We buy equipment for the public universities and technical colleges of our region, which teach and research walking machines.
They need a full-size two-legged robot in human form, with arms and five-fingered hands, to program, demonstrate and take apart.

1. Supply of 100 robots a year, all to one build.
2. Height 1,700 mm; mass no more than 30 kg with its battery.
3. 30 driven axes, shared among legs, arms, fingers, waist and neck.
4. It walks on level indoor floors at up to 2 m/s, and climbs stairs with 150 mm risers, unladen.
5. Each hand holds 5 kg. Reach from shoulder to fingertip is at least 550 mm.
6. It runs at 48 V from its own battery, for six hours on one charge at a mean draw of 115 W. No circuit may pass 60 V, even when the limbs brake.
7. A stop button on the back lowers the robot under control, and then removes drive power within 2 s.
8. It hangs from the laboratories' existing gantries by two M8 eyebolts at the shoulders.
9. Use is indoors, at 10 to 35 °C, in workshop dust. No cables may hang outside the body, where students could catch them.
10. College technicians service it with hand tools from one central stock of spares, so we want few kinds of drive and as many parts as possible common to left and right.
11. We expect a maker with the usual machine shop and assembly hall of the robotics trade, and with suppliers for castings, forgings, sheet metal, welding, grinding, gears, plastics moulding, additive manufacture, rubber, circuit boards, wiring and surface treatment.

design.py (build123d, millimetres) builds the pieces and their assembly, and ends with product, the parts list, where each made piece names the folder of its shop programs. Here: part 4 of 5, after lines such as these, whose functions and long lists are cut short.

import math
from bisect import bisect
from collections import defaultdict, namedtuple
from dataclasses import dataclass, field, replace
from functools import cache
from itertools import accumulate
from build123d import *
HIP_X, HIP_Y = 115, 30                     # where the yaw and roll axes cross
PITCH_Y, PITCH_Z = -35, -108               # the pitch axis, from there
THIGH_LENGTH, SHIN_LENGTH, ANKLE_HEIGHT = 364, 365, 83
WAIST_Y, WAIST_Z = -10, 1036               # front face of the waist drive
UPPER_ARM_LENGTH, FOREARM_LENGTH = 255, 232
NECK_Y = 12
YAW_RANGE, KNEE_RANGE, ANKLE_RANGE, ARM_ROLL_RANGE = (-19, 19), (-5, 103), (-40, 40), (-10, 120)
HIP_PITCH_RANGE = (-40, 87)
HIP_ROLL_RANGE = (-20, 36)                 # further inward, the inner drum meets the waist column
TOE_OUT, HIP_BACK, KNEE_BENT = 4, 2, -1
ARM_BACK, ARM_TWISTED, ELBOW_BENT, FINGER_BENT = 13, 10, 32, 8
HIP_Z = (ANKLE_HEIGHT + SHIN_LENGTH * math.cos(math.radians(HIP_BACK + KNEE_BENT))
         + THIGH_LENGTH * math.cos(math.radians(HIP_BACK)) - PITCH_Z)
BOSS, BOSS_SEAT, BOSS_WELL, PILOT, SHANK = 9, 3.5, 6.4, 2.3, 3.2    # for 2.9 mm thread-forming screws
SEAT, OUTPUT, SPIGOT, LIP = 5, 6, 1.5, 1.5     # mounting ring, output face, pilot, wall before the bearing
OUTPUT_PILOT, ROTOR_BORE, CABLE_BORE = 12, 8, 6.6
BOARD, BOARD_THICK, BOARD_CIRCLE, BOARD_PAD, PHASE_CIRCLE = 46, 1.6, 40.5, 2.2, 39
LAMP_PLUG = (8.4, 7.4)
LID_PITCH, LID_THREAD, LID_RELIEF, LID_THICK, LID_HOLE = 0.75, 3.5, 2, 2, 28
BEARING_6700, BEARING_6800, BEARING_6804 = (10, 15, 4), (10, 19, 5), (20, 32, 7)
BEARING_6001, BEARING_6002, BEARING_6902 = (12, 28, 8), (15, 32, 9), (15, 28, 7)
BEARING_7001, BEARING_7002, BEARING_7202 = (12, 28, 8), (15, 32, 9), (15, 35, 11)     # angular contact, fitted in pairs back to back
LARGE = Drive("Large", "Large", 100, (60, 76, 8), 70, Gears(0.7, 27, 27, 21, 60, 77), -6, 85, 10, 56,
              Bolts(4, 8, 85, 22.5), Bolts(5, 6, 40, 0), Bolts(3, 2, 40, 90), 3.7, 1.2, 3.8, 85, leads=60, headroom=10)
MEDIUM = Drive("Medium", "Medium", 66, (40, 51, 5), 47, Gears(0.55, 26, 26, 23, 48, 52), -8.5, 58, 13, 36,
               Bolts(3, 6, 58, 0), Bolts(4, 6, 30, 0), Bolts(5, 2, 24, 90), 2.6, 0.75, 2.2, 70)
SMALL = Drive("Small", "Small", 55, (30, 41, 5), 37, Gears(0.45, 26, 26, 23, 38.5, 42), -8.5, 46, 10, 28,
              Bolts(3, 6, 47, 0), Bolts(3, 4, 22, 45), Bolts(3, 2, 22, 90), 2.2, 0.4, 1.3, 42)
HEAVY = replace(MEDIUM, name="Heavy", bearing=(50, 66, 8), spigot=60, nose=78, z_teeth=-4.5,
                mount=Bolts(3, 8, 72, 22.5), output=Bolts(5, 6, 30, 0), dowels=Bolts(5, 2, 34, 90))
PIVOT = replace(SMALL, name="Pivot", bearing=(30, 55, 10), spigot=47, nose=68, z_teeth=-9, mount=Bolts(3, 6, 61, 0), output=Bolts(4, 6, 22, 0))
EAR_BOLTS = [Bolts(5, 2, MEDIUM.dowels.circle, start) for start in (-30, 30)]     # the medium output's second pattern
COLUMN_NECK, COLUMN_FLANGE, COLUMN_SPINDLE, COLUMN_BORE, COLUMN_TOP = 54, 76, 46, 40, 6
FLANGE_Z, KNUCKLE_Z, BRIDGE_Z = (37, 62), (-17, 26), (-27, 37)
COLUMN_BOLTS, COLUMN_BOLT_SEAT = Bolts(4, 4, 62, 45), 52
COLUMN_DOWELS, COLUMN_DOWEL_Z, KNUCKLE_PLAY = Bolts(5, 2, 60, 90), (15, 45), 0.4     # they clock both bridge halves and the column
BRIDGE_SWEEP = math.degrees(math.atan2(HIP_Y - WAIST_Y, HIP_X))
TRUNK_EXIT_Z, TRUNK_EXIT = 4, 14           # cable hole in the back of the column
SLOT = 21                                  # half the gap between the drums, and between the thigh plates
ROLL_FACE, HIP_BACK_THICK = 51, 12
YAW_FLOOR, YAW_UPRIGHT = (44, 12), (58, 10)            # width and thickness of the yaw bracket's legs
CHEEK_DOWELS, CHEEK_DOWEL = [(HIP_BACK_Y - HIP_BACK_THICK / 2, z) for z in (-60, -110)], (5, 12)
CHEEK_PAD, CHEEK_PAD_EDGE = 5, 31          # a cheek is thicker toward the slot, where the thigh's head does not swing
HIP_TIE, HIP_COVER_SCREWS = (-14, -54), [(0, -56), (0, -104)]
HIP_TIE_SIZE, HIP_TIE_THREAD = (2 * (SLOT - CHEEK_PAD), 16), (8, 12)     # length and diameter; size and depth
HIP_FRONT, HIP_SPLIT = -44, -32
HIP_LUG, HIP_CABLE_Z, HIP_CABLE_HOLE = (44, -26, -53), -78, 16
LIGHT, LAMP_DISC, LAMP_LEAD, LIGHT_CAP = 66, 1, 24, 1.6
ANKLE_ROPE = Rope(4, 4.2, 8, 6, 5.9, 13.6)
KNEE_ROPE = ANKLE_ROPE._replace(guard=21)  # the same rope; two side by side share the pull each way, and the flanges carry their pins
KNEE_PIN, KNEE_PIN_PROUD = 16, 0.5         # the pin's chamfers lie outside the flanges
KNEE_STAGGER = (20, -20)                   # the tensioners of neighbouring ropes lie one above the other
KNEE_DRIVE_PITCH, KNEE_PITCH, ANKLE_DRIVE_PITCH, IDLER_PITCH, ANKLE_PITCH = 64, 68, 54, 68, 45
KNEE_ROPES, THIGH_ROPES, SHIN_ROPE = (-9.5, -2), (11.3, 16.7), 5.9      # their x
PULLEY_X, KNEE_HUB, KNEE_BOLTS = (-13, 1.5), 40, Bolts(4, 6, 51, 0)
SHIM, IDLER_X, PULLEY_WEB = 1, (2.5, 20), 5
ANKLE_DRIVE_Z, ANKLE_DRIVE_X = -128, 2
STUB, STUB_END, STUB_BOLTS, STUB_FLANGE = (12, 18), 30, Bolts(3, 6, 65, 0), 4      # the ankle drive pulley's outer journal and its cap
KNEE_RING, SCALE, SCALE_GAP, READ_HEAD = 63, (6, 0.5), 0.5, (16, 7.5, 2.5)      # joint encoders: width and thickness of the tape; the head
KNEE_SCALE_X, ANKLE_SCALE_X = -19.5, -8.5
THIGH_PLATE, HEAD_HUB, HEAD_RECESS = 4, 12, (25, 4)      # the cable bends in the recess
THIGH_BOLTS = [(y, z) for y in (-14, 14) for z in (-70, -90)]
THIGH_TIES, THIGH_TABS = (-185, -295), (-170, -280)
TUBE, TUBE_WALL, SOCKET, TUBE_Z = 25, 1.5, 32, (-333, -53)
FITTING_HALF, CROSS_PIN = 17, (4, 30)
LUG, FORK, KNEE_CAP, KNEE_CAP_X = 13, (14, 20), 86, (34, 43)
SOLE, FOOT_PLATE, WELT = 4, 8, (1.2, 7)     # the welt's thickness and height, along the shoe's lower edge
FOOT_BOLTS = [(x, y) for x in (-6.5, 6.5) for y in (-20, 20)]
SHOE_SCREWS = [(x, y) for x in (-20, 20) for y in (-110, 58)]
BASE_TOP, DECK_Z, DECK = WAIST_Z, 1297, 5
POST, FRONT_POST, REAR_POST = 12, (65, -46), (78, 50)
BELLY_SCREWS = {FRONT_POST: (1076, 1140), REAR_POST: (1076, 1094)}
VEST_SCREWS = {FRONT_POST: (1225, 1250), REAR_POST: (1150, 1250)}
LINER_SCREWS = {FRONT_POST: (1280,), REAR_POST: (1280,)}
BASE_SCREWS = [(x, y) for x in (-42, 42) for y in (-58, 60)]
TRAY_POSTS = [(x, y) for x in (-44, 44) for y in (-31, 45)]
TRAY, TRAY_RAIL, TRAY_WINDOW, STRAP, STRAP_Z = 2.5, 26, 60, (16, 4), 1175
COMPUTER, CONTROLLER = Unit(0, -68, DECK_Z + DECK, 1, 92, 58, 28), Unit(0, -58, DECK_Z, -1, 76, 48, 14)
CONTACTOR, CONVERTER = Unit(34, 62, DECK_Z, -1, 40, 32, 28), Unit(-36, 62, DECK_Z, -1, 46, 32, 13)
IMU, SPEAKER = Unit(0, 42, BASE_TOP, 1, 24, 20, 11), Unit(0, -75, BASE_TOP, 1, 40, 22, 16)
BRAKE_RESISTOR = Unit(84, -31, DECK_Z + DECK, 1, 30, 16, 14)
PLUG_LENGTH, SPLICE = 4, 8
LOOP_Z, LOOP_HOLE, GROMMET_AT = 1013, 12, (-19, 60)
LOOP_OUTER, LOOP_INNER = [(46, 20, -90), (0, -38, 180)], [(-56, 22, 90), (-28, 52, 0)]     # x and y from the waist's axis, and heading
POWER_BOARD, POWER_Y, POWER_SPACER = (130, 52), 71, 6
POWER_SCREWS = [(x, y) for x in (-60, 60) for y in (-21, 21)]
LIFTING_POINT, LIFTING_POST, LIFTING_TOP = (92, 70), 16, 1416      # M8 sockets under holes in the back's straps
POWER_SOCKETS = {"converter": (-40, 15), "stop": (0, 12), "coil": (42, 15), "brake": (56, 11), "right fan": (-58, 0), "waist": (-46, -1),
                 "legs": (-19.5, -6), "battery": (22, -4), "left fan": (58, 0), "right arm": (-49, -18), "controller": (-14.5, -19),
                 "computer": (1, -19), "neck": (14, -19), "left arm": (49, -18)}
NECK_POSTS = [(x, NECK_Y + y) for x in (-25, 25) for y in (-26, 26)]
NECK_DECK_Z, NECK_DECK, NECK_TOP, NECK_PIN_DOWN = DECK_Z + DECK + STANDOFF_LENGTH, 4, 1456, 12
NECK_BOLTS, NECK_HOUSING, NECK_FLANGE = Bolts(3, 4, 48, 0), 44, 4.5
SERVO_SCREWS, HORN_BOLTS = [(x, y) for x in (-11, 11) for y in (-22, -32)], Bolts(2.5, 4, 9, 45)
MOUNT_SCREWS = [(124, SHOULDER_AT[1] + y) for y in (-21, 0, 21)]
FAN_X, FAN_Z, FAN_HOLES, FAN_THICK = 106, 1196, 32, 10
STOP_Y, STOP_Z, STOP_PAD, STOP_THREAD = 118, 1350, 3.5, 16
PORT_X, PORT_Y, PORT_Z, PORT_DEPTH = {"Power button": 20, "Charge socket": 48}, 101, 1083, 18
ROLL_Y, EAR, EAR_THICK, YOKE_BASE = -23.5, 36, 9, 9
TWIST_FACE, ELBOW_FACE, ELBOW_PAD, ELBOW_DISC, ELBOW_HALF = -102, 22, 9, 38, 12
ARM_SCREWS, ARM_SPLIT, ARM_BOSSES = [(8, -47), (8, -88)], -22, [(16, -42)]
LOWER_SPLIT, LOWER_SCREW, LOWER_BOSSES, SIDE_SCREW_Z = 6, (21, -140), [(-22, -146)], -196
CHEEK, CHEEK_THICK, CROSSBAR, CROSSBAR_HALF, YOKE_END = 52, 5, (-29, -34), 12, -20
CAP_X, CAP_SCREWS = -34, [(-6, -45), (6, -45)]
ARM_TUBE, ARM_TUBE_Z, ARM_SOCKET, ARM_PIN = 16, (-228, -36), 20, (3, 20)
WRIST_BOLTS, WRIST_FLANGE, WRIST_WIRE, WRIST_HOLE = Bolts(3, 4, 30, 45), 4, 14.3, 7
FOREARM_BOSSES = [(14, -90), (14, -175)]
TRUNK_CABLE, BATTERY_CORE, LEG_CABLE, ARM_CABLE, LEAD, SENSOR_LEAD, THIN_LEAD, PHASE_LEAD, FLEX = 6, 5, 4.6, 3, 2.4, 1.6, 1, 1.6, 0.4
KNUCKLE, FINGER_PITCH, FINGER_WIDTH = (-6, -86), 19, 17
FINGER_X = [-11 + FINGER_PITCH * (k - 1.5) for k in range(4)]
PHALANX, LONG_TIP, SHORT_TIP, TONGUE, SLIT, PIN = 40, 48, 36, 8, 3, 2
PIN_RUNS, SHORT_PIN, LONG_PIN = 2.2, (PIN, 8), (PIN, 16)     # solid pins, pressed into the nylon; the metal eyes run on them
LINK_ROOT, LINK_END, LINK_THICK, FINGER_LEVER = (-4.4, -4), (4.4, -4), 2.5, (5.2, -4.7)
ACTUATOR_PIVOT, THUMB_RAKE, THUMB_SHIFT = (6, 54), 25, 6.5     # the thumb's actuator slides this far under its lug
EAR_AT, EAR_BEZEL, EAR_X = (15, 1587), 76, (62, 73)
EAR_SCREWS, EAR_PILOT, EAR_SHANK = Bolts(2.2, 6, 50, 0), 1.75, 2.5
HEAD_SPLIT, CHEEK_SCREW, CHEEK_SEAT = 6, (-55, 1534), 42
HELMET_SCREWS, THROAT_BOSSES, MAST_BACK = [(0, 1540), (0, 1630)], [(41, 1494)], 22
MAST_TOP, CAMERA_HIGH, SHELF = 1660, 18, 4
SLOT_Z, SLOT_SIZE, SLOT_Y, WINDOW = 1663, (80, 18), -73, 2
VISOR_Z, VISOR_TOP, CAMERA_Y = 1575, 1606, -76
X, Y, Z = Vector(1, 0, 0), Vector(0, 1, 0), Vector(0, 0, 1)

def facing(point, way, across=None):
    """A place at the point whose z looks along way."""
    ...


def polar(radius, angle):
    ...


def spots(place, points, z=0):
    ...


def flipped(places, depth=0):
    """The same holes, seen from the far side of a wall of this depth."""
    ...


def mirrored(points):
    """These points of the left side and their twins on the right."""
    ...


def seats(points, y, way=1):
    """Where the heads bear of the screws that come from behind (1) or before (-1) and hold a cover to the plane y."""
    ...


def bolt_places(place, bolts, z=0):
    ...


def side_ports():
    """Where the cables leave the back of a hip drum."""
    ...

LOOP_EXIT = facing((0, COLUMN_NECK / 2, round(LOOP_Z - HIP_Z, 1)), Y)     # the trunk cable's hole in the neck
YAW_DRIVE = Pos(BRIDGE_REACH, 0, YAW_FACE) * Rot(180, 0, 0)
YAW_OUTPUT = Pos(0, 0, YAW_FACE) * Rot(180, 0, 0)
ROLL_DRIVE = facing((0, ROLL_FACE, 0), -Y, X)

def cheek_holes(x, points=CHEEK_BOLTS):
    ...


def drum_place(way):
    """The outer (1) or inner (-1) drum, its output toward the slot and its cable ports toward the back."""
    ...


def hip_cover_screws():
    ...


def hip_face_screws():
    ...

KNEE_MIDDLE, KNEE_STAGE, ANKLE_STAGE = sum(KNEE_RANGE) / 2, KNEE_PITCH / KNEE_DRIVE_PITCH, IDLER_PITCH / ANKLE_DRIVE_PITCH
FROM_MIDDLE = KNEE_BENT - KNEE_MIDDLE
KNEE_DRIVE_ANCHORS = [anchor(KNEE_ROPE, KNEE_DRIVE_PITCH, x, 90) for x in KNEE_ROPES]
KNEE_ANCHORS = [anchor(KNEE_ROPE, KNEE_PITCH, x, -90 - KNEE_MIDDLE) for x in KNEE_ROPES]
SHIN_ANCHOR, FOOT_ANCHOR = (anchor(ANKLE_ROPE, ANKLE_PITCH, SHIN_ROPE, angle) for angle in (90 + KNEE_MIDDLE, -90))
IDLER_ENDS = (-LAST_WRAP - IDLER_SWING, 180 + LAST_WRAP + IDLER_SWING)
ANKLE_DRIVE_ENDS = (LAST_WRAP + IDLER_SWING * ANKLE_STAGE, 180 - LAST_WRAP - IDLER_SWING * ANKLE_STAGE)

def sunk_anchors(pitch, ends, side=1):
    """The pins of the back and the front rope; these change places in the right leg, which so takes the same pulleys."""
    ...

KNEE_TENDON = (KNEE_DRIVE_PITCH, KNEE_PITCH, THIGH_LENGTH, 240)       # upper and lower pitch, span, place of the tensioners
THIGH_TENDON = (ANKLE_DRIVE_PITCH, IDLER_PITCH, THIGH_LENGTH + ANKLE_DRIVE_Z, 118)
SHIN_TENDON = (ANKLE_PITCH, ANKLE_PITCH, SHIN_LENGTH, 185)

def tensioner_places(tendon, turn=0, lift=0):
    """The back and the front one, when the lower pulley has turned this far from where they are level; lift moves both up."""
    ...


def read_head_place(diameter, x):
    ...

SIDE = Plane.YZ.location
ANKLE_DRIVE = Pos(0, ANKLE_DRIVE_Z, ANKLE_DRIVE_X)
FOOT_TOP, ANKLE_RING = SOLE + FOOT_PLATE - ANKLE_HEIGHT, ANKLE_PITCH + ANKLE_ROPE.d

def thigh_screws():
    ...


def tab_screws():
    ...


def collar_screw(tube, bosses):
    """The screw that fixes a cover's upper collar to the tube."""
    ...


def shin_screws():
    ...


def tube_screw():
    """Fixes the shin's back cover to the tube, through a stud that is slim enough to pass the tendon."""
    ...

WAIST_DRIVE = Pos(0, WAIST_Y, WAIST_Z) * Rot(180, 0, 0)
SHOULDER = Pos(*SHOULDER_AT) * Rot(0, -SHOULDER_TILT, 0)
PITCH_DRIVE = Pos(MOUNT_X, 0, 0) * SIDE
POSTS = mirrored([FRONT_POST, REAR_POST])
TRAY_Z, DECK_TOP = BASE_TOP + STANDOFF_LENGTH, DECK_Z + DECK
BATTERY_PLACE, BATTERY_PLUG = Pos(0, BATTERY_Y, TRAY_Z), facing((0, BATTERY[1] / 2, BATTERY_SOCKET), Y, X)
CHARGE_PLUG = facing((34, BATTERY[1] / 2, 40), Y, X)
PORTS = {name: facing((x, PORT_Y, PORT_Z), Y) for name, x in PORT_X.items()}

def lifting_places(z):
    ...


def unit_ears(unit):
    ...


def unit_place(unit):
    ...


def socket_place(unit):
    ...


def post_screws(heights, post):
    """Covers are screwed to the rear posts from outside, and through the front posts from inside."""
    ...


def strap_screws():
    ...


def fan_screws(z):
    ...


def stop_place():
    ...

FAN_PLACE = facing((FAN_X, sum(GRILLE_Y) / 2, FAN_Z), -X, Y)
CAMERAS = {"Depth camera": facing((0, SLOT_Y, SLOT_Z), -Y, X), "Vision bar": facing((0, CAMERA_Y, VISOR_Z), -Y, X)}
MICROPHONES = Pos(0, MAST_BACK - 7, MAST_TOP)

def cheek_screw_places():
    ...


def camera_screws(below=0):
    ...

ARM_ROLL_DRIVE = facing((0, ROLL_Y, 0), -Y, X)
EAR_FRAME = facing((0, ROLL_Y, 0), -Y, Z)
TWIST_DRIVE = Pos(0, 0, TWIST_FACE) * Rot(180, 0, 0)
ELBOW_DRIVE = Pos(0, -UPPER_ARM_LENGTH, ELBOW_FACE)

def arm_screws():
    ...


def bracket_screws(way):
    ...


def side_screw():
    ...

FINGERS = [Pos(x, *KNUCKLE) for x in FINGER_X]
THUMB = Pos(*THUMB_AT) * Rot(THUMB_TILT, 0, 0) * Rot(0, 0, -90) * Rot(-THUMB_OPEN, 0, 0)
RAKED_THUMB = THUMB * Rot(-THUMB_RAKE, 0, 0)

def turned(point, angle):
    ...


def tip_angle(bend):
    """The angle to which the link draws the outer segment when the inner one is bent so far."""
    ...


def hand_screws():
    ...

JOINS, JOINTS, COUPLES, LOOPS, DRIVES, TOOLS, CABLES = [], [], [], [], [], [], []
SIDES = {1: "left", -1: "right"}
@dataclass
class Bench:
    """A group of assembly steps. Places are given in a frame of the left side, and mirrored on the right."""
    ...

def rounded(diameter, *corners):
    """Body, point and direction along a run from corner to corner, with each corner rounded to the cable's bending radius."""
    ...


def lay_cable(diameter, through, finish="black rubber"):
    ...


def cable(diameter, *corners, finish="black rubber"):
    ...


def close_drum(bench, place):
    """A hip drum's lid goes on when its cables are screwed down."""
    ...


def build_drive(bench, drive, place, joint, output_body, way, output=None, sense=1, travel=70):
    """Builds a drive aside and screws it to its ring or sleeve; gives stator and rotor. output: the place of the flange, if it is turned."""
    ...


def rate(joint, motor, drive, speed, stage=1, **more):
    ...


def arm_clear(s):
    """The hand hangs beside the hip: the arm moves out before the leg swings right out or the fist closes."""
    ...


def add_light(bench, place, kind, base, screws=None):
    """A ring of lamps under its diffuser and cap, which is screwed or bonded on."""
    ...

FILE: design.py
def add_anchor(bench, rope, anchors, pulley, head, length):
    """Lays eyes in their grooves, and presses one dowel through them until its end is at this height."""
    eyes = [bench.put(f"Rope eye {rope.d}", p, (p.position.X, p.position.Y, 0), 20) for p in anchors]
    pin = bench.pin((rope.pin, length), Pos(anchors[0].position.X, anchors[0].position.Y, head), pulley)
    JOINS.extend([pin, eye, "linked"] for eye in eyes)


def add_sunk_anchors(bench, pitch, ends, pulley):
    for place in sunk_anchors(pitch, ends, bench.side):
        add_anchor(bench, ANKLE_ROPE, [place], pulley, IDLER_X[1], 12)


def add_tendon(bench, piece, rope, tensioners, place):
    """Lays a pair of opposed ropes round its pulleys, the same way round in both legs; gives the copy."""
    pair = bench.lay(piece, place * Rot(0, 180 * (bench.side < 0), 0))
    barrels = [bench.lay(f"Tensioner M{rope.d + 2}", place * p) for p in tensioners]
    bench.steps += [{"put": [pair], "in_place": "wound"}, {"put": barrels, "along": pair}]
    JOINS.extend([b, pair, "crimp"] for b in barrels)      # each strand is two lengths, spliced into the turnbuckle's ends
    return pair


# Frames of the left side's links.
COLUMN = Pos(0, WAIST_Y, HIP_Z)
HIP = Pos(HIP_X, HIP_Y, HIP_Z) * Rot(0, 0, TOE_OUT)
THIGH_FRAME = HIP * Pos(0, PITCH_Y, PITCH_Z) * Rot(HIP_BACK, 0, 0)
KNEE_FRAME = THIGH_FRAME * Pos(0, 0, -THIGH_LENGTH)
SHIN_FRAME = KNEE_FRAME * Rot(KNEE_BENT, 0, 0)
ANKLE_FRAME = SHIN_FRAME * Pos(0, 0, -SHIN_LENGTH)
FOOT_FRAME = ANKLE_FRAME * Rot(-HIP_BACK - KNEE_BENT, 0, 0)
BRIDGE = COLUMN * Rot(0, 0, BRIDGE_SWEEP)


def assemble_pelvis(robot):
    pelvis = robot.on(COLUMN, "pelvis")
    right = pelvis.put("Bridge right", Rot(0, 0, 180 - BRIDGE_SWEEP))
    left, (low, high) = pelvis.put("Bridge left", Rot(0, 0, BRIDGE_SWEEP), X, 90), COLUMN_DOWEL_Z
    for place in bolt_places(Pos(), COLUMN_DOWELS, high):
        JOINS.append([pelvis.pin((COLUMN_DOWELS.size, high - low), place, left), right, "press"])
    pelvis.bushes(LOOP_HOLE, 6, [LOOP_EXIT * Pos(0, 0, -1)], pelvis.put("Waist column", travel=90))
    pelvis.screw("Cap", COLUMN_BOLTS.size, 35, bolt_places(Pos(), COLUMN_BOLTS, COLUMN_BOLT_SEAT))


def assemble_hip(robot, side):
    s = SIDES[side]
    yaw, roll = f"{s} hip yaw", f"{s} hip roll"
    motor = build_drive(robot.on(Pos(), "pelvis", side), PIVOT, BRIDGE * YAW_DRIVE, yaw, f"{s} yaw bracket", -Z, HIP * YAW_OUTPUT, -1)
    rate(yaw, motor, PIVOT, 300)
    hip = robot.on(HIP, f"{s} hip", side)
    yoke = hip.aside(f"{s} hip yoke")
    back = yoke.put("Hip yoke", ROLL_DRIVE)
    yoke.bushes(HIP_CABLE_HOLE, HIP_BACK_THICK, [ROLL_DRIVE * Pos(0, HIP_CABLE_Z, SEAT)], back)
    for place in (p for way in (1, -1) for p in cheek_holes(way * (SLOT + SEAT), CHEEK_DOWELS)):
        yoke.pin(CHEEK_DOWEL, place, back)
    rate(roll, build_drive(yoke, HEAVY, ROLL_DRIVE, roll, f"{s} yaw bracket", Y, sense=-1), HEAVY, 400)
    bracket = yoke.on(HIP, f"{s} yaw bracket")
    angle = bracket.put("Yaw bracket", way=-Y)
    bracket.screw("Countersunk", HEAVY.output.size, 16, bolt_places(ROLL_DRIVE, HEAVY.output, OUTPUT + YAW_UPRIGHT[1]))
    bracket.bushes(OUTPUT_PILOT, 6, [YAW_OUTPUT * Pos(0, 0, OUTPUT + YAW_FLOOR[1])], angle)
    hip.fit(yoke, -Z)
    hip.on(HIP, bracket.body).screw("Cap", PIVOT.output.size, 20, bolt_places(YAW_OUTPUT, PIVOT.output, OUTPUT + YAW_FLOOR[1]))
    hip.hinge(yaw, "pelvis", bracket.body, Z, [a - TOE_OUT for a in YAW_RANGE])
    hip.hinge(roll, bracket.body, hip.body, -Y, HIP_ROLL_RANGE, after=arm_clear(s))


def close_axle(bench, outside):
    """Clamps the stack on an axle with cap and screw."""
    cap = flipped([Pos(0, 0, -outside)])[0]
    bench.put("Axle cap", cap, -Z, 10)
    bench.screw("Countersunk", 5, 12, [cap * Pos(0, 0, 3.5)])


def assemble_foot(shin, s):
    foot = shin.aside(f"{s} foot", FOOT_FRAME * SIDE, f"{s} foot")
    lug = foot.put("Ankle block")
    add_anchor(foot, ANKLE_ROPE, [FOOT_ANCHOR], lug, LUG, 16)
    foot.put("Ankle scale", Pos(0, 0, ANKLE_SCALE_X), Y, 20, glue=lug)
    foot.bearing("Bearing 7001", Pos(0, 0, -LUG), -Z, lug, shin.body)
    foot.on(foot.frame, shin.body).put("Ankle sleeve", Pos(0, 0, BEARING_7001[2] - LUG))
    foot.bearing("Bearing 7001", Pos(0, 0, LUG - BEARING_7001[2]), Z, lug, shin.body)
    floor = foot.on(FOOT_FRAME * Pos(0, 0, -ANKLE_HEIGHT))
    plate = floor.put("Foot plate", Pos(0, 0, SOLE), -Z)
    floor.screw("Countersunk", 5, 16, flipped(spots(Pos(), FOOT_BOLTS, SOLE)))
    floor.put("Shoe", travel=110)
    floor.screw("Tapping", 2.9, 16, flipped(spots(Pos(), SHOE_SCREWS, SOLE)))
    floor.put("Sole", way=-Z, glue=plate)
    return foot, lug


def assemble_shin(thigh, s):
    """The shin with foot, knee pulley and their bearings; gives the group and the copies that the ropes run on."""
    shin = thigh.aside(f"{s} shin", SHIN_FRAME * SIDE, f"{s} shin")
    upright, ankle = shin.on(SHIN_FRAME), shin.on(ANKLE_FRAME * SIDE)
    fitting = shin.put("Knee fitting")
    tube = upright.put("Shin tube", way=-Z, glue=fitting)
    fork = ankle.put("Ankle fork", way=-Y, glue=tube)
    for z, end in ((TUBE_Z[1] - SOCKET / 2, fitting), (TUBE_Z[0] + SOCKET / 2, fork)):
        shin.spring_pin(CROSS_PIN, Pos(0, z, CROSS_PIN[1] / 2), end)
    shin.put("Knee scale", Pos(0, 0, KNEE_SCALE_X), -Z, 20, glue=fitting)
    ankle.put("Read head", read_head_place(ANKLE_RING, ANKLE_SCALE_X), -Y, 50, glue=fork)
    pulley = shin.put("Knee pulley")
    shin.screw("Countersunk", KNEE_BOLTS.size, 16, flipped(bolt_places(Pos(), KNEE_BOLTS, SHIM - SLOT)))
    add_anchor(shin, KNEE_ROPE, KNEE_ANCHORS, pulley, PULLEY_X[1] + KNEE_PIN_PROUD, KNEE_PIN)
    shin.bearing("Bearing 7002", Pos(0, 0, SHIM - SLOT), -Z, pulley, thigh.body)
    shin.on(shin.frame, thigh.body).put("Knee sleeve", Pos(0, 0, SHIM - SLOT + BEARING_7002[2]))
    shin.bearing("Bearing 7202", Pos(0, 0, PULLEY_X[1] - BEARING_7202[2]), Z, pulley, thigh.body)
    foot, lug = assemble_foot(shin, s)
    ankle.fit(foot, -Y)
    for x, way in ((-FORK[1], -Z), (LUG, Z)):
        ankle.put("Ankle bush", Pos(0, 0, x), way, 12)
    ankle.put("Ankle axle", Pos(0, 0, FORK[1]))
    close_axle(ankle, FORK[1])
    return shin, pulley, lug


def assemble_leg(robot, side):
    s = SIDES[side]
    pitch, knee, ankle = f"{s} hip pitch", f"{s} knee", f"{s} ankle"
    knee_winch, ankle_winch, relay = f"{s} knee drive pulley", f"{s} ankle drive pulley", f"{s} knee idler"
    hip = robot.on(HIP, f"{s} hip", side)
    thigh = hip.on(THIGH_FRAME * SIDE, f"{s} thigh")
    slot = HIP.inverse() * thigh.frame

    # The inner drum with the knee's drive pulley.
    inner = hip.aside(f"{s} inner drum")
    inner.put(f"Hip cheek {SIDES[-side]}", drum_place(-1))
    flange, turn = Pos(0, 0, -SLOT - SEAT), Rot(0, 0, FROM_MIDDLE * KNEE_STAGE)
    motor = build_drive(inner, LARGE, drum_place(-1), knee_winch, knee_winch, -X, slot * turn * flange)
    rate(knee, motor, LARGE, 700, KNEE_STAGE, **{"with": pitch})
    winch = inner.on(thigh.frame * turn, knee_winch)
    knee_driver = winch.put("Knee drive pulley")
    winch.screw("Cap", LARGE.output.size, 12, bolt_places(flange, LARGE.output, OUTPUT + PULLEY_WEB))
    add_anchor(winch, KNEE_ROPE, KNEE_DRIVE_ANCHORS, knee_driver, PULLEY_X[1] + KNEE_PIN_PROUD, KNEE_PIN)

    # The outer drum with the thigh's head and the ankle drive.
    outer = hip.aside(f"{s} outer drum")
    outer.put(f"Hip cheek {s}", drum_place(1))
    flange = Pos(0, 0, SLOT + SEAT) * Rot(180, 0, 0)
    rate(pitch, build_drive(outer, LARGE, drum_place(1), pitch, thigh.body, X, slot * flange), LARGE, 600)
    head = outer.on(thigh.frame, thigh.body)
    head.bushes(OUTPUT_PILOT, 6, [flange * Pos(0, 0, OUTPUT + HEAD_HUB - HEAD_RECESS[1])], head.put("Thigh head", way=-Z))
    head.screw("Countersunk", LARGE.output.size, 20, bolt_places(flange, LARGE.output, OUTPUT + HEAD_HUB))
    turn = Rot(0, 0, FROM_MIDDLE * ANKLE_STAGE)
    motor = build_drive(head, SMALL, ANKLE_DRIVE, ankle_winch, ankle_winch, -Z, ANKLE_DRIVE * turn)
    rate(ankle, motor, SMALL, 600, ANKLE_STAGE, **{"with": knee})
    winch = head.on(thigh.frame * Pos(0, ANKLE_DRIVE_Z) * turn, ankle_winch)
    sheave = winch.aside(ankle_winch)
    ankle_driver = sheave.put("Ankle drive pulley")
    add_sunk_anchors(sheave, ANKLE_DRIVE_PITCH, ANKLE_DRIVE_ENDS, ankle_driver)
    stub = sheave.pin(STUB, Pos(0, 0, STUB_END), ankle_driver)
    winch.fit(sheave)
    winch.screw("Countersunk", SMALL.output.size, 20, bolt_places(Pos(), SMALL.output, IDLER_X[1]))

    for group, way in ((inner, -1), (outer, 1)):
        hip.fit(group, [(-SEAT - 1, 0, 0), (0, 0, -110)] if way < 0 else X, 110)
        hip.screw("Cap", 5, 12, cheek_holes(way * (SLOT + SEAT)))
    hip.put("Hip tie", facing((CHEEK_PAD - SLOT, *HIP_TIE), X), -Y)
    hip.screw("Cap", HIP_TIE_THREAD[0], 20, [facing((way * (SLOT + SEAT), *HIP_TIE), way * X) for way in (1, -1)], approach=(0, 120, 0))
    for way in (1, -1):
        close_drum(hip, drum_place(way))

    # The outer side plate, with the second bearing of the ankle drive's pulley.
    outside = SLOT + THIGH_PLATE
    thigh.put("Thigh plate", Pos(0, 0, SLOT))
    thigh.screw("Cap", 5, 60, spots(Pos(), THIGH_BOLTS, outside))
    support = thigh.aside(f"{s} stub cap", thigh.frame * Pos(0, ANKLE_DRIVE_Z, outside))
    cap = support.put("Stub cap")
    JOINS.append([support.bearing("Bearing 6001", Pos(0, 0, -THIGH_PLATE), -Z, cap, ankle_winch), stub, "press"])
    thigh.fit(support, travel=20)
    thigh.screw("Cap", STUB_BOLTS.size, 8, bolt_places(Pos(0, ANKLE_DRIVE_Z), STUB_BOLTS, outside + STUB_FLANGE))

    # The knee is stacked on its axle from the inner side, and the inner plate closes it.
    axle = thigh.on(KNEE_FRAME * SIDE)
    axle.put("Knee axle", Pos(0, 0, outside))
    wheel = axle.aside(relay, axle.frame * Rot(0, 0, FROM_MIDDLE), relay)
    idler = wheel.put("Knee idler")
    wheel.bearing("Bearing 6002", Pos(0, 0, IDLER_X[0]), -Z, idler, thigh.body)
    wheel.on(wheel.frame, thigh.body).put("Idler sleeve", Pos(0, 0, IDLER_X[0] + BEARING_6002[2]))
    wheel.bearing("Bearing 6902", Pos(0, 0, IDLER_X[1] - BEARING_6902[2]), Z, idler, thigh.body)
    add_anchor(wheel, ANKLE_ROPE, [SHIN_ANCHOR], idler, IDLER_X[0] + 16, 16)
    add_sunk_anchors(wheel, IDLER_PITCH, IDLER_ENDS, idler)
    shin, knee_pulley, lug = assemble_shin(thigh, s)
    for group, x in ((wheel, IDLER_X[1]), (shin, PULLEY_X[1])):
        axle.put("Knee shim", Pos(0, 0, x), -Z, 50)
        axle.fit(group, [(0, 0, -48), (-90, 0, 0)])
    axle.put("Knee shim", Pos(0, 0, -SLOT), -Z, 10)
    thigh.step([thigh.lay("Thigh spacer", p) for p in spots(Pos(), THIGH_BOLTS, -SLOT)], -Z, 45)
    ties = [(0, z) for z in THIGH_TIES]
    thigh.step([thigh.lay("Leg tie", p) for p in spots(Pos(), ties, -SLOT)], -Z, 20)
    thigh.screw("Cap", 5, 12, spots(Pos(), ties, outside))
    inside = thigh.aside(f"{s} inner plate")
    plate = inside.put("Thigh plate", Pos(0, 0, -outside))
    inside.on(axle.frame).put("Read head", read_head_place(KNEE_RING, KNEE_SCALE_X), travel=10, glue=plate)
    thigh.fit(inside, -Z, 30)
    thigh.step([thigh.lay("Lock nut M5", p) for p in flipped(spots(Pos(), THIGH_BOLTS, -outside))], -Z, 15)
    thigh.screw("Cap", 5, 12, flipped(spots(Pos(), ties, -outside)))
    close_axle(axle, outside)

    # Tendons.
    lower = hip.on(shin.frame, shin.body)
    knee_ropes = [add_tendon(thigh, "Knee tendon", KNEE_ROPE, tensioner_places(KNEE_TENDON, FROM_MIDDLE, lift), Pos(0, 0, x))
                  for x, lift in zip(KNEE_ROPES, KNEE_STAGGER)]
    middle = sum(THIGH_ROPES) / 2
    barrels = [Pos(0, 0, side * (x - middle)) * p for x, p in zip(THIGH_ROPES, tensioner_places(THIGH_TENDON, FROM_MIDDLE))]
    upper_rope = add_tendon(thigh, "Ankle upper tendon", ANKLE_ROPE, barrels, Pos(0, ANKLE_DRIVE_Z, middle))
    lower_rope = add_tendon(lower, "Ankle lower tendon", ANKLE_ROPE, tensioner_places(SHIN_TENDON), Pos(0, 0, SHIN_ROPE))
    thigh.hinge(pitch, hip.body, thigh.body, -Z, [HIP_BACK + a for a in HIP_PITCH_RANGE])
    axle.hinge(knee, thigh.body, shin.body, Z, [a - KNEE_BENT for a in KNEE_RANGE])
    lower.hinge(ankle, shin.body, f"{s} foot", Z, ANKLE_RANGE, (0, -SHIN_LENGTH, 0))
    thigh.hinge(knee_winch, thigh.body, knee_winch, Z)
    axle.hinge(relay, shin.body, relay, Z)
    thigh.hinge(ankle_winch, thigh.body, ankle_winch, Z, at=(0, ANKLE_DRIVE_Z, 0))
    COUPLES.extend([{"follows": knee_winch, "drive": knee, "between": [knee_driver, knee_pulley], "belt": knee_ropes[0]},
                    {"follows": relay, "drive": ankle, "between": [idler, lug], "belt": lower_rope},
                    {"follows": ankle_winch, "drive": relay, "between": [ankle_driver, idler], "belt": upper_rope}])

    # Covers.
    hip.put(f"Hip cover {s}", way=[(0, 56, 0), (3.5, 0, 3.5), (0, 95, 0)])
    hip.screw("Cap", 3, 10, hip_cover_screws())
    add_light(hip, facing((0, HIP_FRONT, 0), -Y), "Hip", hip.put(f"Hip face {s}", way=-Y))
    hip.screw("Tapping", 2.9, 9.5, hip_face_screws(), approach=(0, -80, 0))
    upper, lower = thigh.on(THIGH_FRAME), lower.on(SHIN_FRAME)
    guard = lower.aside(f"{s} shin front")
    front = guard.put("Shin front")
    for way in (X, -X):
        guard.put("Knee cap", facing(way * KNEE_CAP_X[0], way), way, 20, glue=front)
    lower.fit(guard, [(0, -8, 0), (0, -50, 45), (0, -40, 0)])
    lower.put("Shin back", way=[(0, 15, 0), (0, 60, 40)])
    lower.screw("Tapping", 2.9, 9.5, shin_screws())
    lower.screw("Tapping", 2.9, 19, tube_screw())
    upper.put("Thigh back", way=Y, travel=80)
    upper.screw("Cap", 3, 6, tab_screws())
    upper.put("Thigh front", way=-Y, travel=80)
    upper.screw("Tapping", 2.9, 9.5, thigh_screws())


YOKE_FRAME = SHOULDER * Rot(ARM_BACK, 0, 0)
TWIST_FRAME = YOKE_FRAME * Rot(0, 0, -ARM_TWISTED)
FOREARM_FRAME = TWIST_FRAME * Pos(0, 0, -UPPER_ARM_LENGTH) * Rot(-ELBOW_BENT, 0, 0)
WRIST_FRAME = FOREARM_FRAME * Pos(0, 0, -FOREARM_LENGTH)
HAND_FRAME = WRIST_FRAME * Rot(0, 0, 90)


def pin_end(point, length, way=1):
    """The end of a pin that lies across a digit, centred on it."""
    return facing((way * length / 2, *point), way * X)


def aimed(start, end):
    """A place at start whose -z points to end, in a digit's side plane."""
    return Pos(0, *start) * Rot(math.degrees(math.atan2(end[0] - start[0], start[1] - end[1])), 0, 0)


def actuator_ends(rake):
    return turned(ACTUATOR_PIVOT, -rake), turned(FINGER_LEVER, FINGER_BENT - rake)


def add_actuator(digit, name, rake, way):
    pivot, eye = actuator_ends(rake)
    case, stem = digit.on(digit.frame * aimed(pivot, eye), name + " actuator"), name + " rod"
    parts = [case.lay("Finger actuator"), case.on(case.frame, stem).lay("Actuator rod", Pos(0, 0, -math.dist(pivot, eye)))]
    digit.step(parts, way, 30)
    case.hinge(case.body, digit.body, case.body, X)
    JOINTS.append({"name": stem, "type": "slide", "on": case.body, "moves": stem, "at": case.point((0, 0, -32)), "axis": case.way(Z)})
    DRIVES.append({"joint": name, "by": parts, "rated": 0.5, "peak": 1, "speed": 120, "brake": False})


def add_digit(digit, name, rake, tip_piece, base):
    """Pins a digit together aside, sets it on its tongue, and pins its link and its actuator's rod."""
    joint, angle, eye = turned((0, -PHALANX), FINGER_BENT), tip_angle(FINGER_BENT), actuator_ends(rake)[1]
    end = tuple(Vector(joint) + Vector(turned(LINK_END, angle)))[:2]
    tip = digit.aside(name, body=name + " tip")
    inner, link = tip.on(tip.frame, name), tip.on(tip.frame, name + " link")
    outer = tip.put(tip_piece, Pos(0, *joint) * Rot(angle, 0, 0))
    link.put("Finger link", aimed(LINK_ROOT, end) * SIDE * Pos(0, 0, -LINK_THICK / 2), Y, 15)
    tip.pin(SHORT_PIN, pin_end(end, SHORT_PIN[1]), outer)
    along = Plane(aimed(LINK_ROOT, end)).z_dir
    bone = inner.put("Thumb phalanx" if rake else "Finger phalanx", Rot(FINGER_BENT, 0, 0), along)
    inner.pin(LONG_PIN, pin_end(joint, LONG_PIN[1]), bone)
    digit.fit(tip, -along, 25)
    free_side = -1 if rake else 1
    digit.pin(SHORT_PIN, pin_end(LINK_ROOT, SHORT_PIN[1], free_side), base)
    digit.on(digit.frame, name).pin(LONG_PIN, pin_end(eye, LONG_PIN[1], free_side), bone)
    digit.hinge(name, digit.body, name, X, (-FINGER_BENT, 85 - FINGER_BENT), after=arm_clear(SIDES[digit.side]))
    digit.hinge(tip.body, name, tip.body, X, at=(0, *joint))
    digit.hinge(link.body, digit.body, link.body, X, at=(0, *LINK_ROOT))
    for pair, point in (([link.body, tip.body], end), ([name + " rod", name], eye)):
        LOOPS.append({"between": pair, "at": digit.point((0, *point)), "axis": digit.axis(X)})


def pin_row(hand, point, back):
    """One pin for each finger, all in line; the inner two are driven in first."""
    for k, way in ((1, -1), (2, 1), (0, -1), (3, 1)):
        hand.on(HAND_FRAME * FINGERS[k]).pin(LONG_PIN, pin_end(point, LONG_PIN[1], way), back, sunk=FINGER_PITCH + 6)


def assemble_hand(forearm, s):
    hand = forearm.aside(f"{s} hand", HAND_FRAME)
    back = hand.put(f"Hand back {s}")
    hand.put("Hand controller", Pos(-6, -7, -19), Y, 20, glue=back)     # foam tape that peels off
    names = [f"{s} {n} finger" for n in ("index", "middle", "ring", "little")]
    for name, place in zip(names, FINGERS):
        add_actuator(hand.on(HAND_FRAME * place), name, 0, Y)
    pin_row(hand, ACTUATOR_PIVOT, back)
    for name, place in zip(names, FINGERS):
        add_digit(hand.on(HAND_FRAME * place), name, 0, "Short fingertip" if "little" in name else "Long fingertip", back)
    pin_row(hand, (0, 0), back)
    inside = hand.aside(f"{s} palm")
    palm, thumb = inside.put(f"Palm {s}"), inside.on(HAND_FRAME * THUMB)
    add_actuator(thumb, f"{s} thumb", THUMB_RAKE, [(0, *turned((0, -THUMB_SHIFT), -THUMB_RAKE)), (30, 0, 0)])
    thumb.pin(LONG_PIN, pin_end(actuator_ends(THUMB_RAKE)[0], LONG_PIN[1], -1), palm)
    add_digit(thumb, f"{s} thumb", THUMB_RAKE, "Short fingertip", palm)
    thumb.pin(LONG_PIN, pin_end((0, 0), LONG_PIN[1], -1), palm)
    hand.fit(inside, Y, 30)
    hand.screw("Tapping", 2.9, 9.5, hand_screws())
    for name, x in zip(names, FINGER_X):
        start, pad, top = hand.on(HAND_FRAME, name + " actuator"), min(max(x, -21), 9), KNUCKLE[1] + ACTUATOR_PIVOT[1] + 3
        cable(FLEX, *start.via((x, 0, top)), *hand.via(*([(x, 0, top + 1.4), (pad, 0, top + 1.4)] if pad != x else []), (pad, 0, -23.5)))
    raked = HAND_FRAME * RAKED_THUMB
    cable(FLEX, *hand.on(raked, f"{s} thumb actuator").via((5, 6, 49.5)), *hand.on(raked).via((12, 6, 49.5)), *hand.via((7, 2, -23.5)))
    TOOLS.append({"on": palm, "at": hand.point((-11, 12, -65)), "payload_kg": 5})
    return hand


def assemble_arm(robot, side, pitch_motor):
    s = SIDES[side]
    pitch, roll, twist, elbow = (f"{s} {n}" for n in ("shoulder pitch", "shoulder roll", "arm twist", "elbow"))
    yoke = robot.on(YOKE_FRAME, f"{s} shoulder yoke", side)
    yoke.put("Shoulder yoke", EAR_FRAME, X)
    yoke.screw("Countersunk", MEDIUM.output.size, 16, bolt_places(PITCH_DRIVE * Rot(0, 0, 90), MEDIUM.output, OUTPUT + YOKE_BASE))
    rate(pitch, pitch_motor, MEDIUM, 240)

    upper = yoke.aside(f"{s} arm", body=f"{s} shoulder")
    lower, forearm = upper.on(TWIST_FRAME, f"{s} upper arm"), upper.on(FOREARM_FRAME, f"{s} forearm")
    flange = TWIST_DRIVE * Rot(0, 0, 90)
    upper.put("Arm bracket")
    rate(twist, build_drive(upper, PIVOT, TWIST_DRIVE, twist, lower.body, -Z, Rot(0, 0, -ARM_TWISTED) * flange), PIVOT, 300)
    rate(roll, build_drive(upper, MEDIUM, ARM_ROLL_DRIVE, roll, yoke.body, Y, EAR_FRAME, -1), MEDIUM, 240)
    lower.bushes(OUTPUT_PILOT, 6, [flange * Pos(0, 0, OUTPUT + ELBOW_PAD)], lower.put("Elbow bracket", SIDE, -Z))
    lower.screw("Cap", PIVOT.output.size, 16, bolt_places(flange, PIVOT.output, OUTPUT + ELBOW_PAD))
    flange = TWIST_FRAME.inverse() * FOREARM_FRAME * SIDE * Pos(0, 0, ELBOW_FACE)
    rate(elbow, build_drive(lower, SMALL, SIDE * ELBOW_DRIVE, elbow, forearm.body, -X, flange, -1), SMALL, 300)

    spar = forearm.aside(f"{s} forearm spar")
    wrist = spar.put("Wrist flange", Pos(0, 0, -FOREARM_LENGTH))
    spar.bushes(WRIST_HOLE, WRIST_FLANGE, [Pos(0, -WRIST_WIRE, WRIST_FLANGE - FOREARM_LENGTH)], wrist)
    spar.fit(assemble_hand(forearm, s), -Z, 20)
    spar.screw("Tapping", 2.9, 13, bolt_places(Pos(), WRIST_BOLTS, WRIST_FLANGE - FOREARM_LENGTH))
    tube = spar.put("Forearm tube", glue=wrist)
    crossbar = spar.put("Elbow yoke", SIDE, glue=tube)
    for z, end in ((ARM_TUBE_Z[1] - ARM_SOCKET / 2, crossbar), (ARM_TUBE_Z[0] + ARM_SOCKET / 2, wrist)):
        spar.spring_pin(ARM_PIN, pin_end((0, z), ARM_PIN[1]), end)
    forearm.fit(spar, X)
    forearm.screw("Countersunk", SMALL.output.size, 12, bolt_places(SIDE, SMALL.output, ELBOW_FACE + OUTPUT + CHEEK_THICK))
    forearm.put("Elbow cap", SIDE, -X)
    forearm.screw("Cap", 3, 10, flipped(spots(SIDE, CAP_SCREWS, YOKE_END - 4)))
    forearm.put("Forearm front", way=-Y, travel=25)
    forearm.put("Forearm back", way=Y)
    forearm.screw("Tapping", 2.9, 9.5, seats(mirrored(FOREARM_BOSSES), 0) + collar_screw(ARM_TUBE, FOREARM_BOSSES))
    for way, half in ((1, "back"), (-1, "front")):
        lower.put(f"Arm {half} {s}", way=way * Y, travel=45)
        lower.screw("Cap", 3, 10, bracket_screws(way))
    lower.screw("Cap", 3, 10, [side_screw()])
    lower.screw("Tapping", 2.9, 9.5, seats(LOWER_BOSSES, LOWER_SPLIT, -1))
    upper.put(f"Shoulder front {s}", way=-Y, travel=25)
    upper.screw("Cap", 3, 6, arm_screws())
    upper.put(f"Shoulder back {s}", way=Y)
    upper.screw("Tapping", 2.9, 9.5, seats(mirrored(ARM_BOSSES), ARM_SPLIT))

    yoke.fit(upper, [(0, 5, 0), (70, 0, 0)])
    yoke.screw("Countersunk", 5, 16, [p for bolts in EAR_BOLTS for p in bolt_places(EAR_FRAME, bolts, OUTPUT + EAR_THICK)])
    yoke.hinge(pitch, "torso", yoke.body, -X, (ARM_BACK - 60, ARM_BACK + 170))
    yoke.hinge(roll, yoke.body, upper.body, -Y, ARM_ROLL_RANGE)
    lower.hinge(twist, upper.body, lower.body, -Z, (-90 - ARM_TWISTED, 90 - ARM_TWISTED), (0, 0, TWIST_FACE))
    forearm.hinge(elbow, lower.body, forearm.body, -X, (-ELBOW_BENT, 130 - ELBOW_BENT))


def add_unit(bench, piece, unit):
    """Screws a cased unit to its plate and plugs it in."""
    place, up = unit_place(unit), unit.way * Z
    bench.put("Plug", place * socket_place(unit), Y, 5, press=bench.put(piece, place, up, 30))     # it latches
    bench.screw("Cap", 3, 6, [facing((x, y, unit.z + unit.way * 2), up) for x, y in unit_ears(unit)])

def assemble_shoulder_plate(torso):
    """The upper deck with the electrics, both pitch drives and the neck's drive; gives it, their motors and the neck's shaft."""
    deck, motors = torso.aside("shoulder plate"), {}
    deck.put("Shoulder plate", Pos(0, 0, DECK_Z))
    add_unit(deck, "Brake resistor", BRAKE_RESISTOR)
    for side, s in SIDES.items():
        half = deck.on(Pos(), side=side)
        mount = half.aside(f"{s} shoulder mount", SHOULDER)
        mount.put("Shoulder mount", PITCH_DRIVE)
        flange = Rot(ARM_BACK, 0, 0) * PITCH_DRIVE * Rot(0, 0, 90)
        motors[side] = build_drive(mount, MEDIUM, PITCH_DRIVE, f"{s} shoulder pitch", f"{s} shoulder yoke", -X, flange, -1)
        half.fit(mount)
        half.screw("Cap", 5, 12, flipped(spots(Pos(), MOUNT_SCREWS, DECK_Z)))
    deck.step([deck.lay("Standoff", p) for p in spots(Pos(), NECK_POSTS, DECK_TOP)], Z, 20)
    deck.screw("Cap", 3, 10, flipped(spots(Pos(), NECK_POSTS, DECK_Z)))

    neck = deck.aside("neck drive", Pos(0, NECK_Y, NECK_DECK_Z))
    turning, top = neck.on(neck.frame, "head"), Pos(0, 0, NECK_DECK)
    neck.put("Neck plate")
    servo = [neck.lay("Neck servo"), turning.lay("Servo horn")]
    neck.step(servo, -Z, 20)
    neck.screw("Countersunk", 3, 8, spots(top, SERVO_SCREWS))
    housing = neck.aside("neck bearings", neck.frame * top)
    seat = housing.put("Neck housing")
    rings = [housing.bearing("Bearing 6804", Pos(0, 0, z), way, seat, "head") for z, way in ((0, -Z), (NECK_HOUSING - BEARING_6804[2], Z))]
    neck.fit(housing)
    neck.screw("Cap", NECK_BOLTS.size, 8, bolt_places(top, NECK_BOLTS, NECK_FLANGE))
    shaft = turning.put("Neck shaft", top)
    JOINS.extend([ring, shaft, "press"] for ring in rings)
    turning.screw("Cap", HORN_BOLTS.size, 8, bolt_places(top, HORN_BOLTS, 5))
    neck.hinge("neck", "torso", "head", Z, (-60, 60))
    DRIVES.append({"joint": "neck", "by": servo, "rated": 1, "peak": 3, "speed": 180, "brake": False})
    deck.fit(neck)
    deck.screw("Cap", 3, 8, spots(Pos(), NECK_POSTS, NECK_DECK_Z + NECK_DECK))

    deck.step([deck.lay("Lifting post", p) for p in lifting_places(DECK_TOP)], Z, 20)
    deck.screw("Cap", 8, 16, flipped(lifting_places(DECK_Z)))
    for piece, unit in (("Computer", COMPUTER), ("Motion controller", CONTROLLER), ("Contactor", CONTACTOR), ("Converter", CONVERTER)):
        add_unit(deck, piece, unit)
    board = Pos(0, POWER_Y, DECK_TOP + POWER_SPACER)
    deck.step([deck.lay("Board spacer", p) for p in spots(board, POWER_SCREWS, -POWER_SPACER)], Z, 10)
    deck.put("Power board", board)
    deck.screw("Cap", 3, 12, spots(board, POWER_SCREWS, BOARD_THICK))
    return deck, motors, shaft


def assemble_torso(robot):
    torso = robot.aside("torso frame", body="torso")
    base = torso.put("Base plate", Pos(0, 0, BASE_TOP - SEAT))
    rate("waist", build_drive(torso, HEAVY, WAIST_DRIVE, "waist", "pelvis", Z), HEAVY, 286)
    for piece, points, size, length in (("Front post", POSTS[:2], 5, 12), ("Rear post", POSTS[2:], 5, 12), ("Standoff", TRAY_POSTS, 3, 10)):
        torso.step([torso.lay(piece, p) for p in spots(Pos(), points, BASE_TOP)], Z, 20)
        torso.screw("Cap", size, length, flipped(spots(Pos(), points, BASE_TOP - SEAT)))
    add_unit(torso, "Inertial sensor", IMU)
    add_unit(torso, "Speaker", SPEAKER)
    torso.put("Torso base", way=-Z)
    torso.screw("Tapping", 2.9, 13, spots(Pos(), BASE_SCREWS, BASE_TOP))
    torso.put("Battery tray", BATTERY_PLACE)
    torso.screw("Countersunk", 3, 8, spots(Pos(), TRAY_POSTS, TRAY_Z + TRAY))
    deck, motors, shaft = assemble_shoulder_plate(torso)
    torso.fit(deck)
    torso.screw("Cap", 5, 12, spots(Pos(), POSTS, DECK_TOP))
    robot.fit(torso)
    robot.screw("Cap", HEAVY.output.size, 12, bolt_places(WAIST_DRIVE, HEAVY.output, OUTPUT + COLUMN_TOP))
    robot.put("Leg splice", COLUMN * Pos(0, 0, BRIDGE_Z[0]), -Z, 12, press="Waist column-1")
    robot.on(Pos(), "torso").put("Trunk grommet", Pos(*GROMMET_AT, BASE_TOP), Z, 12, snap=base)
    robot.hinge("waist", "pelvis", "torso", Z, (-42, 42), (0, WAIST_Y, WAIST_Z))
    return motors, shaft


def add_panel_part(bench, piece, place):
    bench.put(piece, place, Y, 35)
    bench.put("Panel nut", place * Pos(0, 0, -STOP_PAD - 4), -Y, 30)


def cover_torso(robot):
    covers = robot.on(Pos(), "torso")
    chest = covers.aside("chest")
    shell = chest.put("Chest")
    for side, s in SIDES.items():
        flank = chest.on(Pos(), side=side)
        flank.put(f"Grille {s}", way=X, travel=30, glue=shell)
        flank.put("Fan", FAN_PLACE, -X, 20)
        flank.screw("Tapping", 2.9, 16, [FAN_PLACE * p for p in fan_screws(FAN_THICK)])
    covers.put("Belly front", way=-Y, travel=130)
    covers.put("Collar front", way=-Y, travel=130)
    covers.fit(chest, -Y, 190)
    covers.screw("Tapping", 2.9, 19, [p for heights in (BELLY_SCREWS, LINER_SCREWS, VEST_SCREWS) for p in post_screws(heights, FRONT_POST)])
    pack = covers.put("Battery", BATTERY_PLACE, Y, 130)
    for socket in (BATTERY_PLUG, CHARGE_PLUG):
        covers.put("Plug", BATTERY_PLACE * socket, Y, 8, press=pack)      # it latches
    covers.put("Battery strap", facing((0, REAR_POST[1] + POST / 2, STRAP_Z), Y, X), Y)
    covers.screw("Cap", 3, 10, strap_screws())
    panel = covers.aside("belly back")
    panel.put("Belly back")
    for piece, place in PORTS.items():
        add_panel_part(panel, piece, place)
    covers.fit(panel, Y, 120)
    covers.put("Collar back", way=Y, travel=120)
    covers.screw("Cap", 3, 10, post_screws(BELLY_SCREWS, REAR_POST) + post_screws(LINER_SCREWS, REAR_POST))
    back = covers.aside("back")
    back.put("Back")
    add_panel_part(back, "Stop button", stop_place())
    covers.fit(back, Y, 120)
    covers.screw("Cap", 3, 10, post_screws(VEST_SCREWS, REAR_POST))
    covers.step([covers.lay("Lifting extension", p) for p in lifting_places(LIFTING_TOP)], Z, 50)


def assemble_head(robot, shaft):
    head = robot.on(Pos(), "head")
    carrier = head.put("Head carrier")
    JOINS.append([head.spring_pin(CROSS_PIN, pin_end((NECK_Y, NECK_TOP - NECK_PIN_DOWN), CROSS_PIN[1]), shaft), carrier, "press"])
    for piece, place in CAMERAS.items():
        head.put(piece, place, -Y)
        head.screw("Cap", 3, 8, [place * p for p in camera_screws(SHELF)])
    head.put("Microphone array", MICROPHONES)
    head.screw("Tapping", 2.9, 13, [MICROPHONES * Pos(0, 0, 4)])
    head.put("Helmet back", way=Y, travel=100)
    head.screw("Tapping", 2.9, 9.5, seats(HELMET_SCREWS, MAST_BACK))
    head.put("Throat", way=-Y, travel=100)
    head.screw("Tapping", 2.9, 9.5, seats(mirrored(THROAT_BOSSES), HEAD_SPLIT))
    mask = head.aside("face")
    mask.put("Visor", way=(0, 1, -0.05), travel=30, glue=mask.put("Face shell"))
    head.fit(mask, (0, -0.9, 0.44), 180)
    head.screw("Tapping", 2.9, 9.5, cheek_screw_places())
    head.put("Forehead window", CAMERAS["Depth camera"], -Y, 20, glue="Depth camera-1")     # a frame of tape that peels off
    for side in SIDES:
        ear = head.on(Pos(EAR_X[0], *EAR_AT) * SIDE, side=side)
        bezel = ear.put("Ear bezel", travel=20)
        ear.screw("Tapping", 2.9, 9.5, [Pos(0, 0, BOSS_SEAT)])
        add_light(ear, Pos(0, 0, EAR_X[1] - EAR_X[0]), "Ear", bezel, EAR_SCREWS)


# ---------------------------------------------------------------- cables

def board_end(drive, x=0, y=0):
    """Where a jacket ends over a driver board, and its cores fan out to the terminals and the plug."""
    return x, y, drive.z_board - BOARD_THICK - 1.5


def on_lid(drive, x, y, diameter=LEG_CABLE):
    """A point of a cable that lies flat on a drive's lid; at the lid's hole its cores are level with the terminals."""
    return x, y, drive.z_end - LID_THICK - diameter / 2 - 0.05


def lamp_leads(apart, *corners):
    """A red and a black wire, side by side."""
    for way, colour in ((1, "red"), (-1, "black")):
        cable(THIN_LEAD, *((body, point + apart * way * 0.6 * THIN_LEAD) for body, point in corners), finish=f"{colour} rubber")


def wire_leg(robot, side):
    s = SIDES[side]
    column, bridge = robot.on(COLUMN, "pelvis", side), robot.on(BRIDGE, "pelvis", side)
    yaw, hip = bridge.on(BRIDGE * YAW_DRIVE), robot.on(HIP, f"{s} hip", side)
    roll, thigh = hip.on(HIP * ROLL_DRIVE), hip.on(THIGH_FRAME, f"{s} thigh")
    shin, ankle = hip.on(SHIN_FRAME, f"{s} shin"), thigh.on(THIGH_FRAME * SIDE * ANKLE_DRIVE)
    inner, outer = ([hip.on(HIP * drum_place(way) * port) for port in side_ports()[::way]] for way in (-1, 1))
    board_edge, hole, lamp = (0, 0, (BOARD - LARGE.diameter) / 2 + 2.5), LID_HOLE / 2, (side * LAMP_PLUG[0], LAMP_PLUG[1])
    cable(LEG_CABLE, *column.via((2.4, 6, BRIDGE_Z[0] + SPLICE), (2.4, 6, TRUNK_EXIT_Z), (2.4, 55, TRUNK_EXIT_Z), (34, 49, 14)),
          *bridge.via((72, 17, 34.4)), *yaw.via(on_lid(PIVOT, *polar(hole, 207))))
    cable(LEG_CABLE, *yaw.via(board_end(PIVOT)), *hip.on(HIP, f"{s} yaw bracket").via((0, 0, -37)),
          *hip.via((3, 12, -78), (3, 70, -77)), *roll.via(on_lid(HEAVY, 11, -44), on_lid(HEAVY, 5, -hole)))
    cable(LEG_CABLE, *roll.via(on_lid(HEAVY, -5, -hole), on_lid(HEAVY, -11, -44)), *hip.via((-3, 70, -77), (-3, 33, -80), (-30, 33, -99)),
          *inner[1].via((0, 0, 20), board_edge))
    cable(LEG_CABLE, *inner[0].via(board_edge, (0, 0, 15)), *outer[0].via((0, 0, 15), board_edge))
    cable(LEG_CABLE, *hip.on(HIP * drum_place(1)).via(board_end(LARGE)), *thigh.via((5, 0, 0), (5, 0, -56), (-37.4, 0, -56), (-37.4, 0, -82)),
          *ankle.via(on_lid(SMALL, 0, 37), on_lid(SMALL, 0, hole)))
    lamp_leads(X, *roll.via(board_end(HEAVY, *lamp), (*lamp, -50), (0, -13, -50)), *hip.via((0, 100, -42), (-14, 80, -52), (0, 66, -73), (0, 30, -73),
               (8, -30, -62), (0, -35, -LAMP_LEAD), (0, HIP_FRONT, -LAMP_LEAD)))

    # The leads of both joint encoders go to the ankle's driver; the ankle's crosses the knee on its axis.
    lift, end, past_cap = SCALE[1] + SCALE_GAP + READ_HEAD[2] / 2, READ_HEAD[0] / 2, -SLOT - THIGH_PLATE - 4.8
    low, high = ANKLE_RING / 2 + lift - SHIN_LENGTH, KNEE_RING / 2 + lift - THIGH_LENGTH
    cable(SENSOR_LEAD, *shin.via((-SHIN_ROPE, end, low), (-SHIN_ROPE, 22, low), (-SHIN_ROPE, 20, -104), (-22, 19, -90), (-22, 8, -50), (past_cap, 0, -20)),
          *thigh.via((past_cap, 0, 20 - THIGH_LENGTH), (-27, -12, -320), (-27, -12, -240)),
          *ankle.via(on_lid(SMALL, -4, -42, SENSOR_LEAD), on_lid(SMALL, -1, -hole, SENSOR_LEAD)))
    cable(SENSOR_LEAD, *thigh.via((-17, -end, high), (-17, -15, high), (-17, -14, -270), (-17, -5, -252), (-29, -5, -236)),
          *ankle.via(on_lid(SMALL, 2, -42, SENSOR_LEAD), on_lid(SMALL, 1, -hole, SENSOR_LEAD)))


def wire_arm(robot, side):
    s = SIDES[side]
    pitch, yoke = robot.on(SHOULDER * PITCH_DRIVE, "torso", side), robot.on(YOKE_FRAME, f"{s} shoulder yoke", side)
    upper, lower, forearm = yoke.on(YOKE_FRAME, f"{s} shoulder"), yoke.on(TWIST_FRAME, f"{s} upper arm"), yoke.on(FOREARM_FRAME, f"{s} forearm")
    roll, twist = upper.on(YOKE_FRAME * ARM_ROLL_DRIVE), upper.on(YOKE_FRAME * TWIST_DRIVE)
    elbow, gap = lower.on(TWIST_FRAME * SIDE * ELBOW_DRIVE), CAP_X + 4.5
    cable(ARM_CABLE, *from_socket(robot, f"{s} arm", 34), *pitch.via((0, 8, -74), board_end(MEDIUM, 0, 8)))
    cable(ARM_CABLE, *pitch.via(board_end(MEDIUM)), *yoke.via((-40.5, 0, 0), (-40.5, 42, 0), (-3, 42, 3)), *roll.via(board_end(MEDIUM, -3, 3)))
    cable(ARM_CABLE, *roll.via(board_end(MEDIUM, 0, -5)), *upper.via((0, 31, -12), (0, 31, -42), (0, 8, -42)), *twist.via(board_end(PIVOT, 0, -8)))
    cable(ARM_CABLE, *twist.via(board_end(PIVOT)), *lower.via((0, 0, -135), (-12, 14, -175), (-27, -3, -212), (gap, -3, -228), (gap, -3, -243)),
          *elbow.via(board_end(SMALL, -3, 5)))
    cable(ARM_CABLE, *elbow.via(board_end(SMALL, 0, -5)),
          *forearm.via((gap, 0, -12), (gap, 0, -30), (-26, 0, -56), (0, -18, -74), (0, -17, -185), (0, -WRIST_WIRE, -215), (0, -WRIST_WIRE, -FOREARM_LENGTH - 14.5)))


def from_socket(robot, name, lift, shift=0):
    """A cable's start at a socket of the power board."""
    x, y = POWER_SOCKETS[name]
    return robot.on(Pos(x + shift, POWER_Y + y, DECK_TOP + POWER_SPACER + BOARD_THICK), "torso").via((0, 0, 1), (0, 0, lift))


def from_plug(robot, unit, run, shift=0):
    """A cable's start at the plug of a cased unit."""
    return robot.on(Pos(shift, 0) * unit_place(unit) * socket_place(unit), "torso").via((0, 0, PLUG_LENGTH), (0, 0, PLUG_LENGTH + run))


def wire_trunk(robot):
    """From the power board down to the grommet, once round the column's neck, and down the column to the splice."""
    torso, loop = robot.on(Pos(), "torso"), Pos(0, WAIST_Y, LOOP_Z)
    outer, inner = robot.on(loop, "torso"), robot.on(loop, "pelvis")
    down = rounded(TRUNK_CABLE, *from_socket(robot, "legs", 38),
                   *torso.via((-22, 104, 1347), (-22, 102, 1280), (-14, 84, 1102), (*GROMMET_AT, 1062), (*GROMMET_AT, LOOP_Z), (1, GROMMET_AT[1], LOOP_Z)))
    coil = [(*half.via((x, y, 0))[0], half.way((*polar(1, heading), 0))) for half, points in ((outer, LOOP_OUTER), (inner, LOOP_INNER)) for x, y, heading in points]
    column = rounded(TRUNK_CABLE, *inner.via((0, COLUMN_NECK / 2 - 2, 0), (0, 0, 0)), *robot.on(COLUMN).via((0, 0, BRIDGE_Z[0] + SPLICE)))
    lay_cable(TRUNK_CABLE, down + coil + column)


def wire_torso(robot):
    torso, head, waist = robot.on(Pos(), "torso"), robot.on(Pos(), "head"), robot.on(WAIST_DRIVE, "torso")
    pack, studs = torso.on(BATTERY_PLACE * BATTERY_PLUG), DECK_Z - CONTACTOR.high
    cable(BATTERY_CORE, *pack.via((4, 0, PLUG_LENGTH), (4, 0, 24)), *torso.via((24, 72, 1246), (24, 68, studs)), finish="red rubber")
    cable(BATTERY_CORE, *from_socket(robot, "battery", 36, 4), *torso.via((30, 103, 1345), (46, 103, 1248), (46, 68, 1248), (46, 68, studs)), finish="red rubber")
    cable(BATTERY_CORE, *from_socket(robot, "battery", 36, -4), *torso.via((18, 103, 1345), (-4, 103, 1206)), *pack.via((-4, 0, PLUG_LENGTH)))
    for x, place in zip((-4, 4), PORTS.values()):
        cable(LEAD, *torso.on(BATTERY_PLACE * CHARGE_PLUG).via((x, 0, PLUG_LENGTH), (x, 0, 16)),
              *torso.on(place).via((0, 0, -PORT_DEPTH - 12), (0, 0, -PORT_DEPTH)))
    wire_trunk(robot)
    cable(ARM_CABLE, *from_socket(robot, "waist", 40), *torso.via((-50, 104, 1349), (-50, 101, 1280), (-30, 80, 1094), (-4, WAIST_Y + 9, 1090)),
          *waist.via(board_end(HEAVY, -4, -9)))
    cable(ARM_CABLE, *from_socket(robot, "brake", 24), *torso.via((75, 72, 1333), (70, 58, 1309), (84, 10, 1308)), *from_plug(robot, BRAKE_RESISTOR, 14)[::-1])
    for name, unit in (("converter", CONVERTER), ("coil", CONTACTOR)):
        cable(LEAD, *from_socket(robot, name, 22), *torso.via((POWER_SOCKETS[name][0], 102, 1331)), *from_plug(robot, unit, 20)[::-1])
    cable(LEAD, *from_socket(robot, "stop", STOP_Z - DECK_TOP - POWER_SPACER - BOARD_THICK), *torso.via((0, STOP_Y - 26, STOP_Z)))
    cable(LEAD, *from_socket(robot, "neck", 40), *torso.via((8, NECK_Y + 11.3, 1350)))
    cable(LEAD, *from_socket(robot, "computer", 20), *torso.via((0, 34, 1329)), *from_plug(robot, COMPUTER, 45)[::-1])
    cable(ARM_CABLE, *from_socket(robot, "controller", 22), *torso.via((-6, 28, 1331)), *from_plug(robot, CONTROLLER, 52, -6)[::-1])
    cable(LEAD, *from_plug(robot, COMPUTER, 40, -5), *from_plug(robot, CONTROLLER, 35, -2)[::-1])
    cable(LEAD, *from_plug(robot, CONTROLLER, 14, 5), *torso.via((66, 0, 1280), (66, 20, 1080), (60, 72, 1052)), *from_plug(robot, IMU, 14)[::-1])
    cable(LEAD, *from_plug(robot, COMPUTER, 10, -7), *torso.via((-50, -22, 1312), (-66, -4, 1310), (-66, -10, 1090), (-50, -46, 1052)),
          *from_plug(robot, SPEAKER, 8, -5)[::-1])
    cable(ARM_CABLE, *from_plug(robot, COMPUTER, 11, 5), *torso.via((38, -24, 1318), (38, -6, 1384), (27, 6, 1408)),
          *head.via((12, 36, 1445), (-14, 32, 1490), (-18, 30, 1620), (-18, 26, MAST_TOP)))
    cable(LEAD, *head.via((0, SLOT_Y + 22, SLOT_Z - 1), (0, MAST_BACK - 37, MAST_TOP + 2)))
    cable(LEAD, *head.via((26, CAMERA_Y + 22, VISOR_Z), (26, -20, VISOR_Z), (25, 4, 1630), (25, 6, MAST_TOP)))
    for side, s in SIDES.items():
        flank, (ear_y, ear_z) = torso.on(Pos(), side=side), EAR_AT
        cable(LEAD, *from_socket(robot, f"{s} fan", 18), *flank.via((62, 28, 1322), (70, 20, 1280), (FAN_X - 5, 11, 1250), (FAN_X - 5, 11, FAN_Z + 20)))
        lamp_leads(Y, *head.on(Pos(), side=side).via((26, 24, MAST_TOP), (34, 28, ear_z - 4), (44, ear_y, ear_z - LAMP_LEAD), (EAR_X[1], ear_y, ear_z - LAMP_LEAD)))


def assemble():
    robot = Bench("robot", "pelvis")
    assemble_pelvis(robot)
    for side in SIDES:
        assemble_hip(robot, side)
        assemble_leg(robot, side)
    motors, neck_shaft = assemble_torso(robot)
    assemble_head(robot, neck_shaft)
    cover_torso(robot)
    for side in SIDES:
        assemble_arm(robot, side, motors[side])
        wire_leg(robot, side)
        wire_arm(robot, side)
    wire_torso(robot)
    return robot.steps
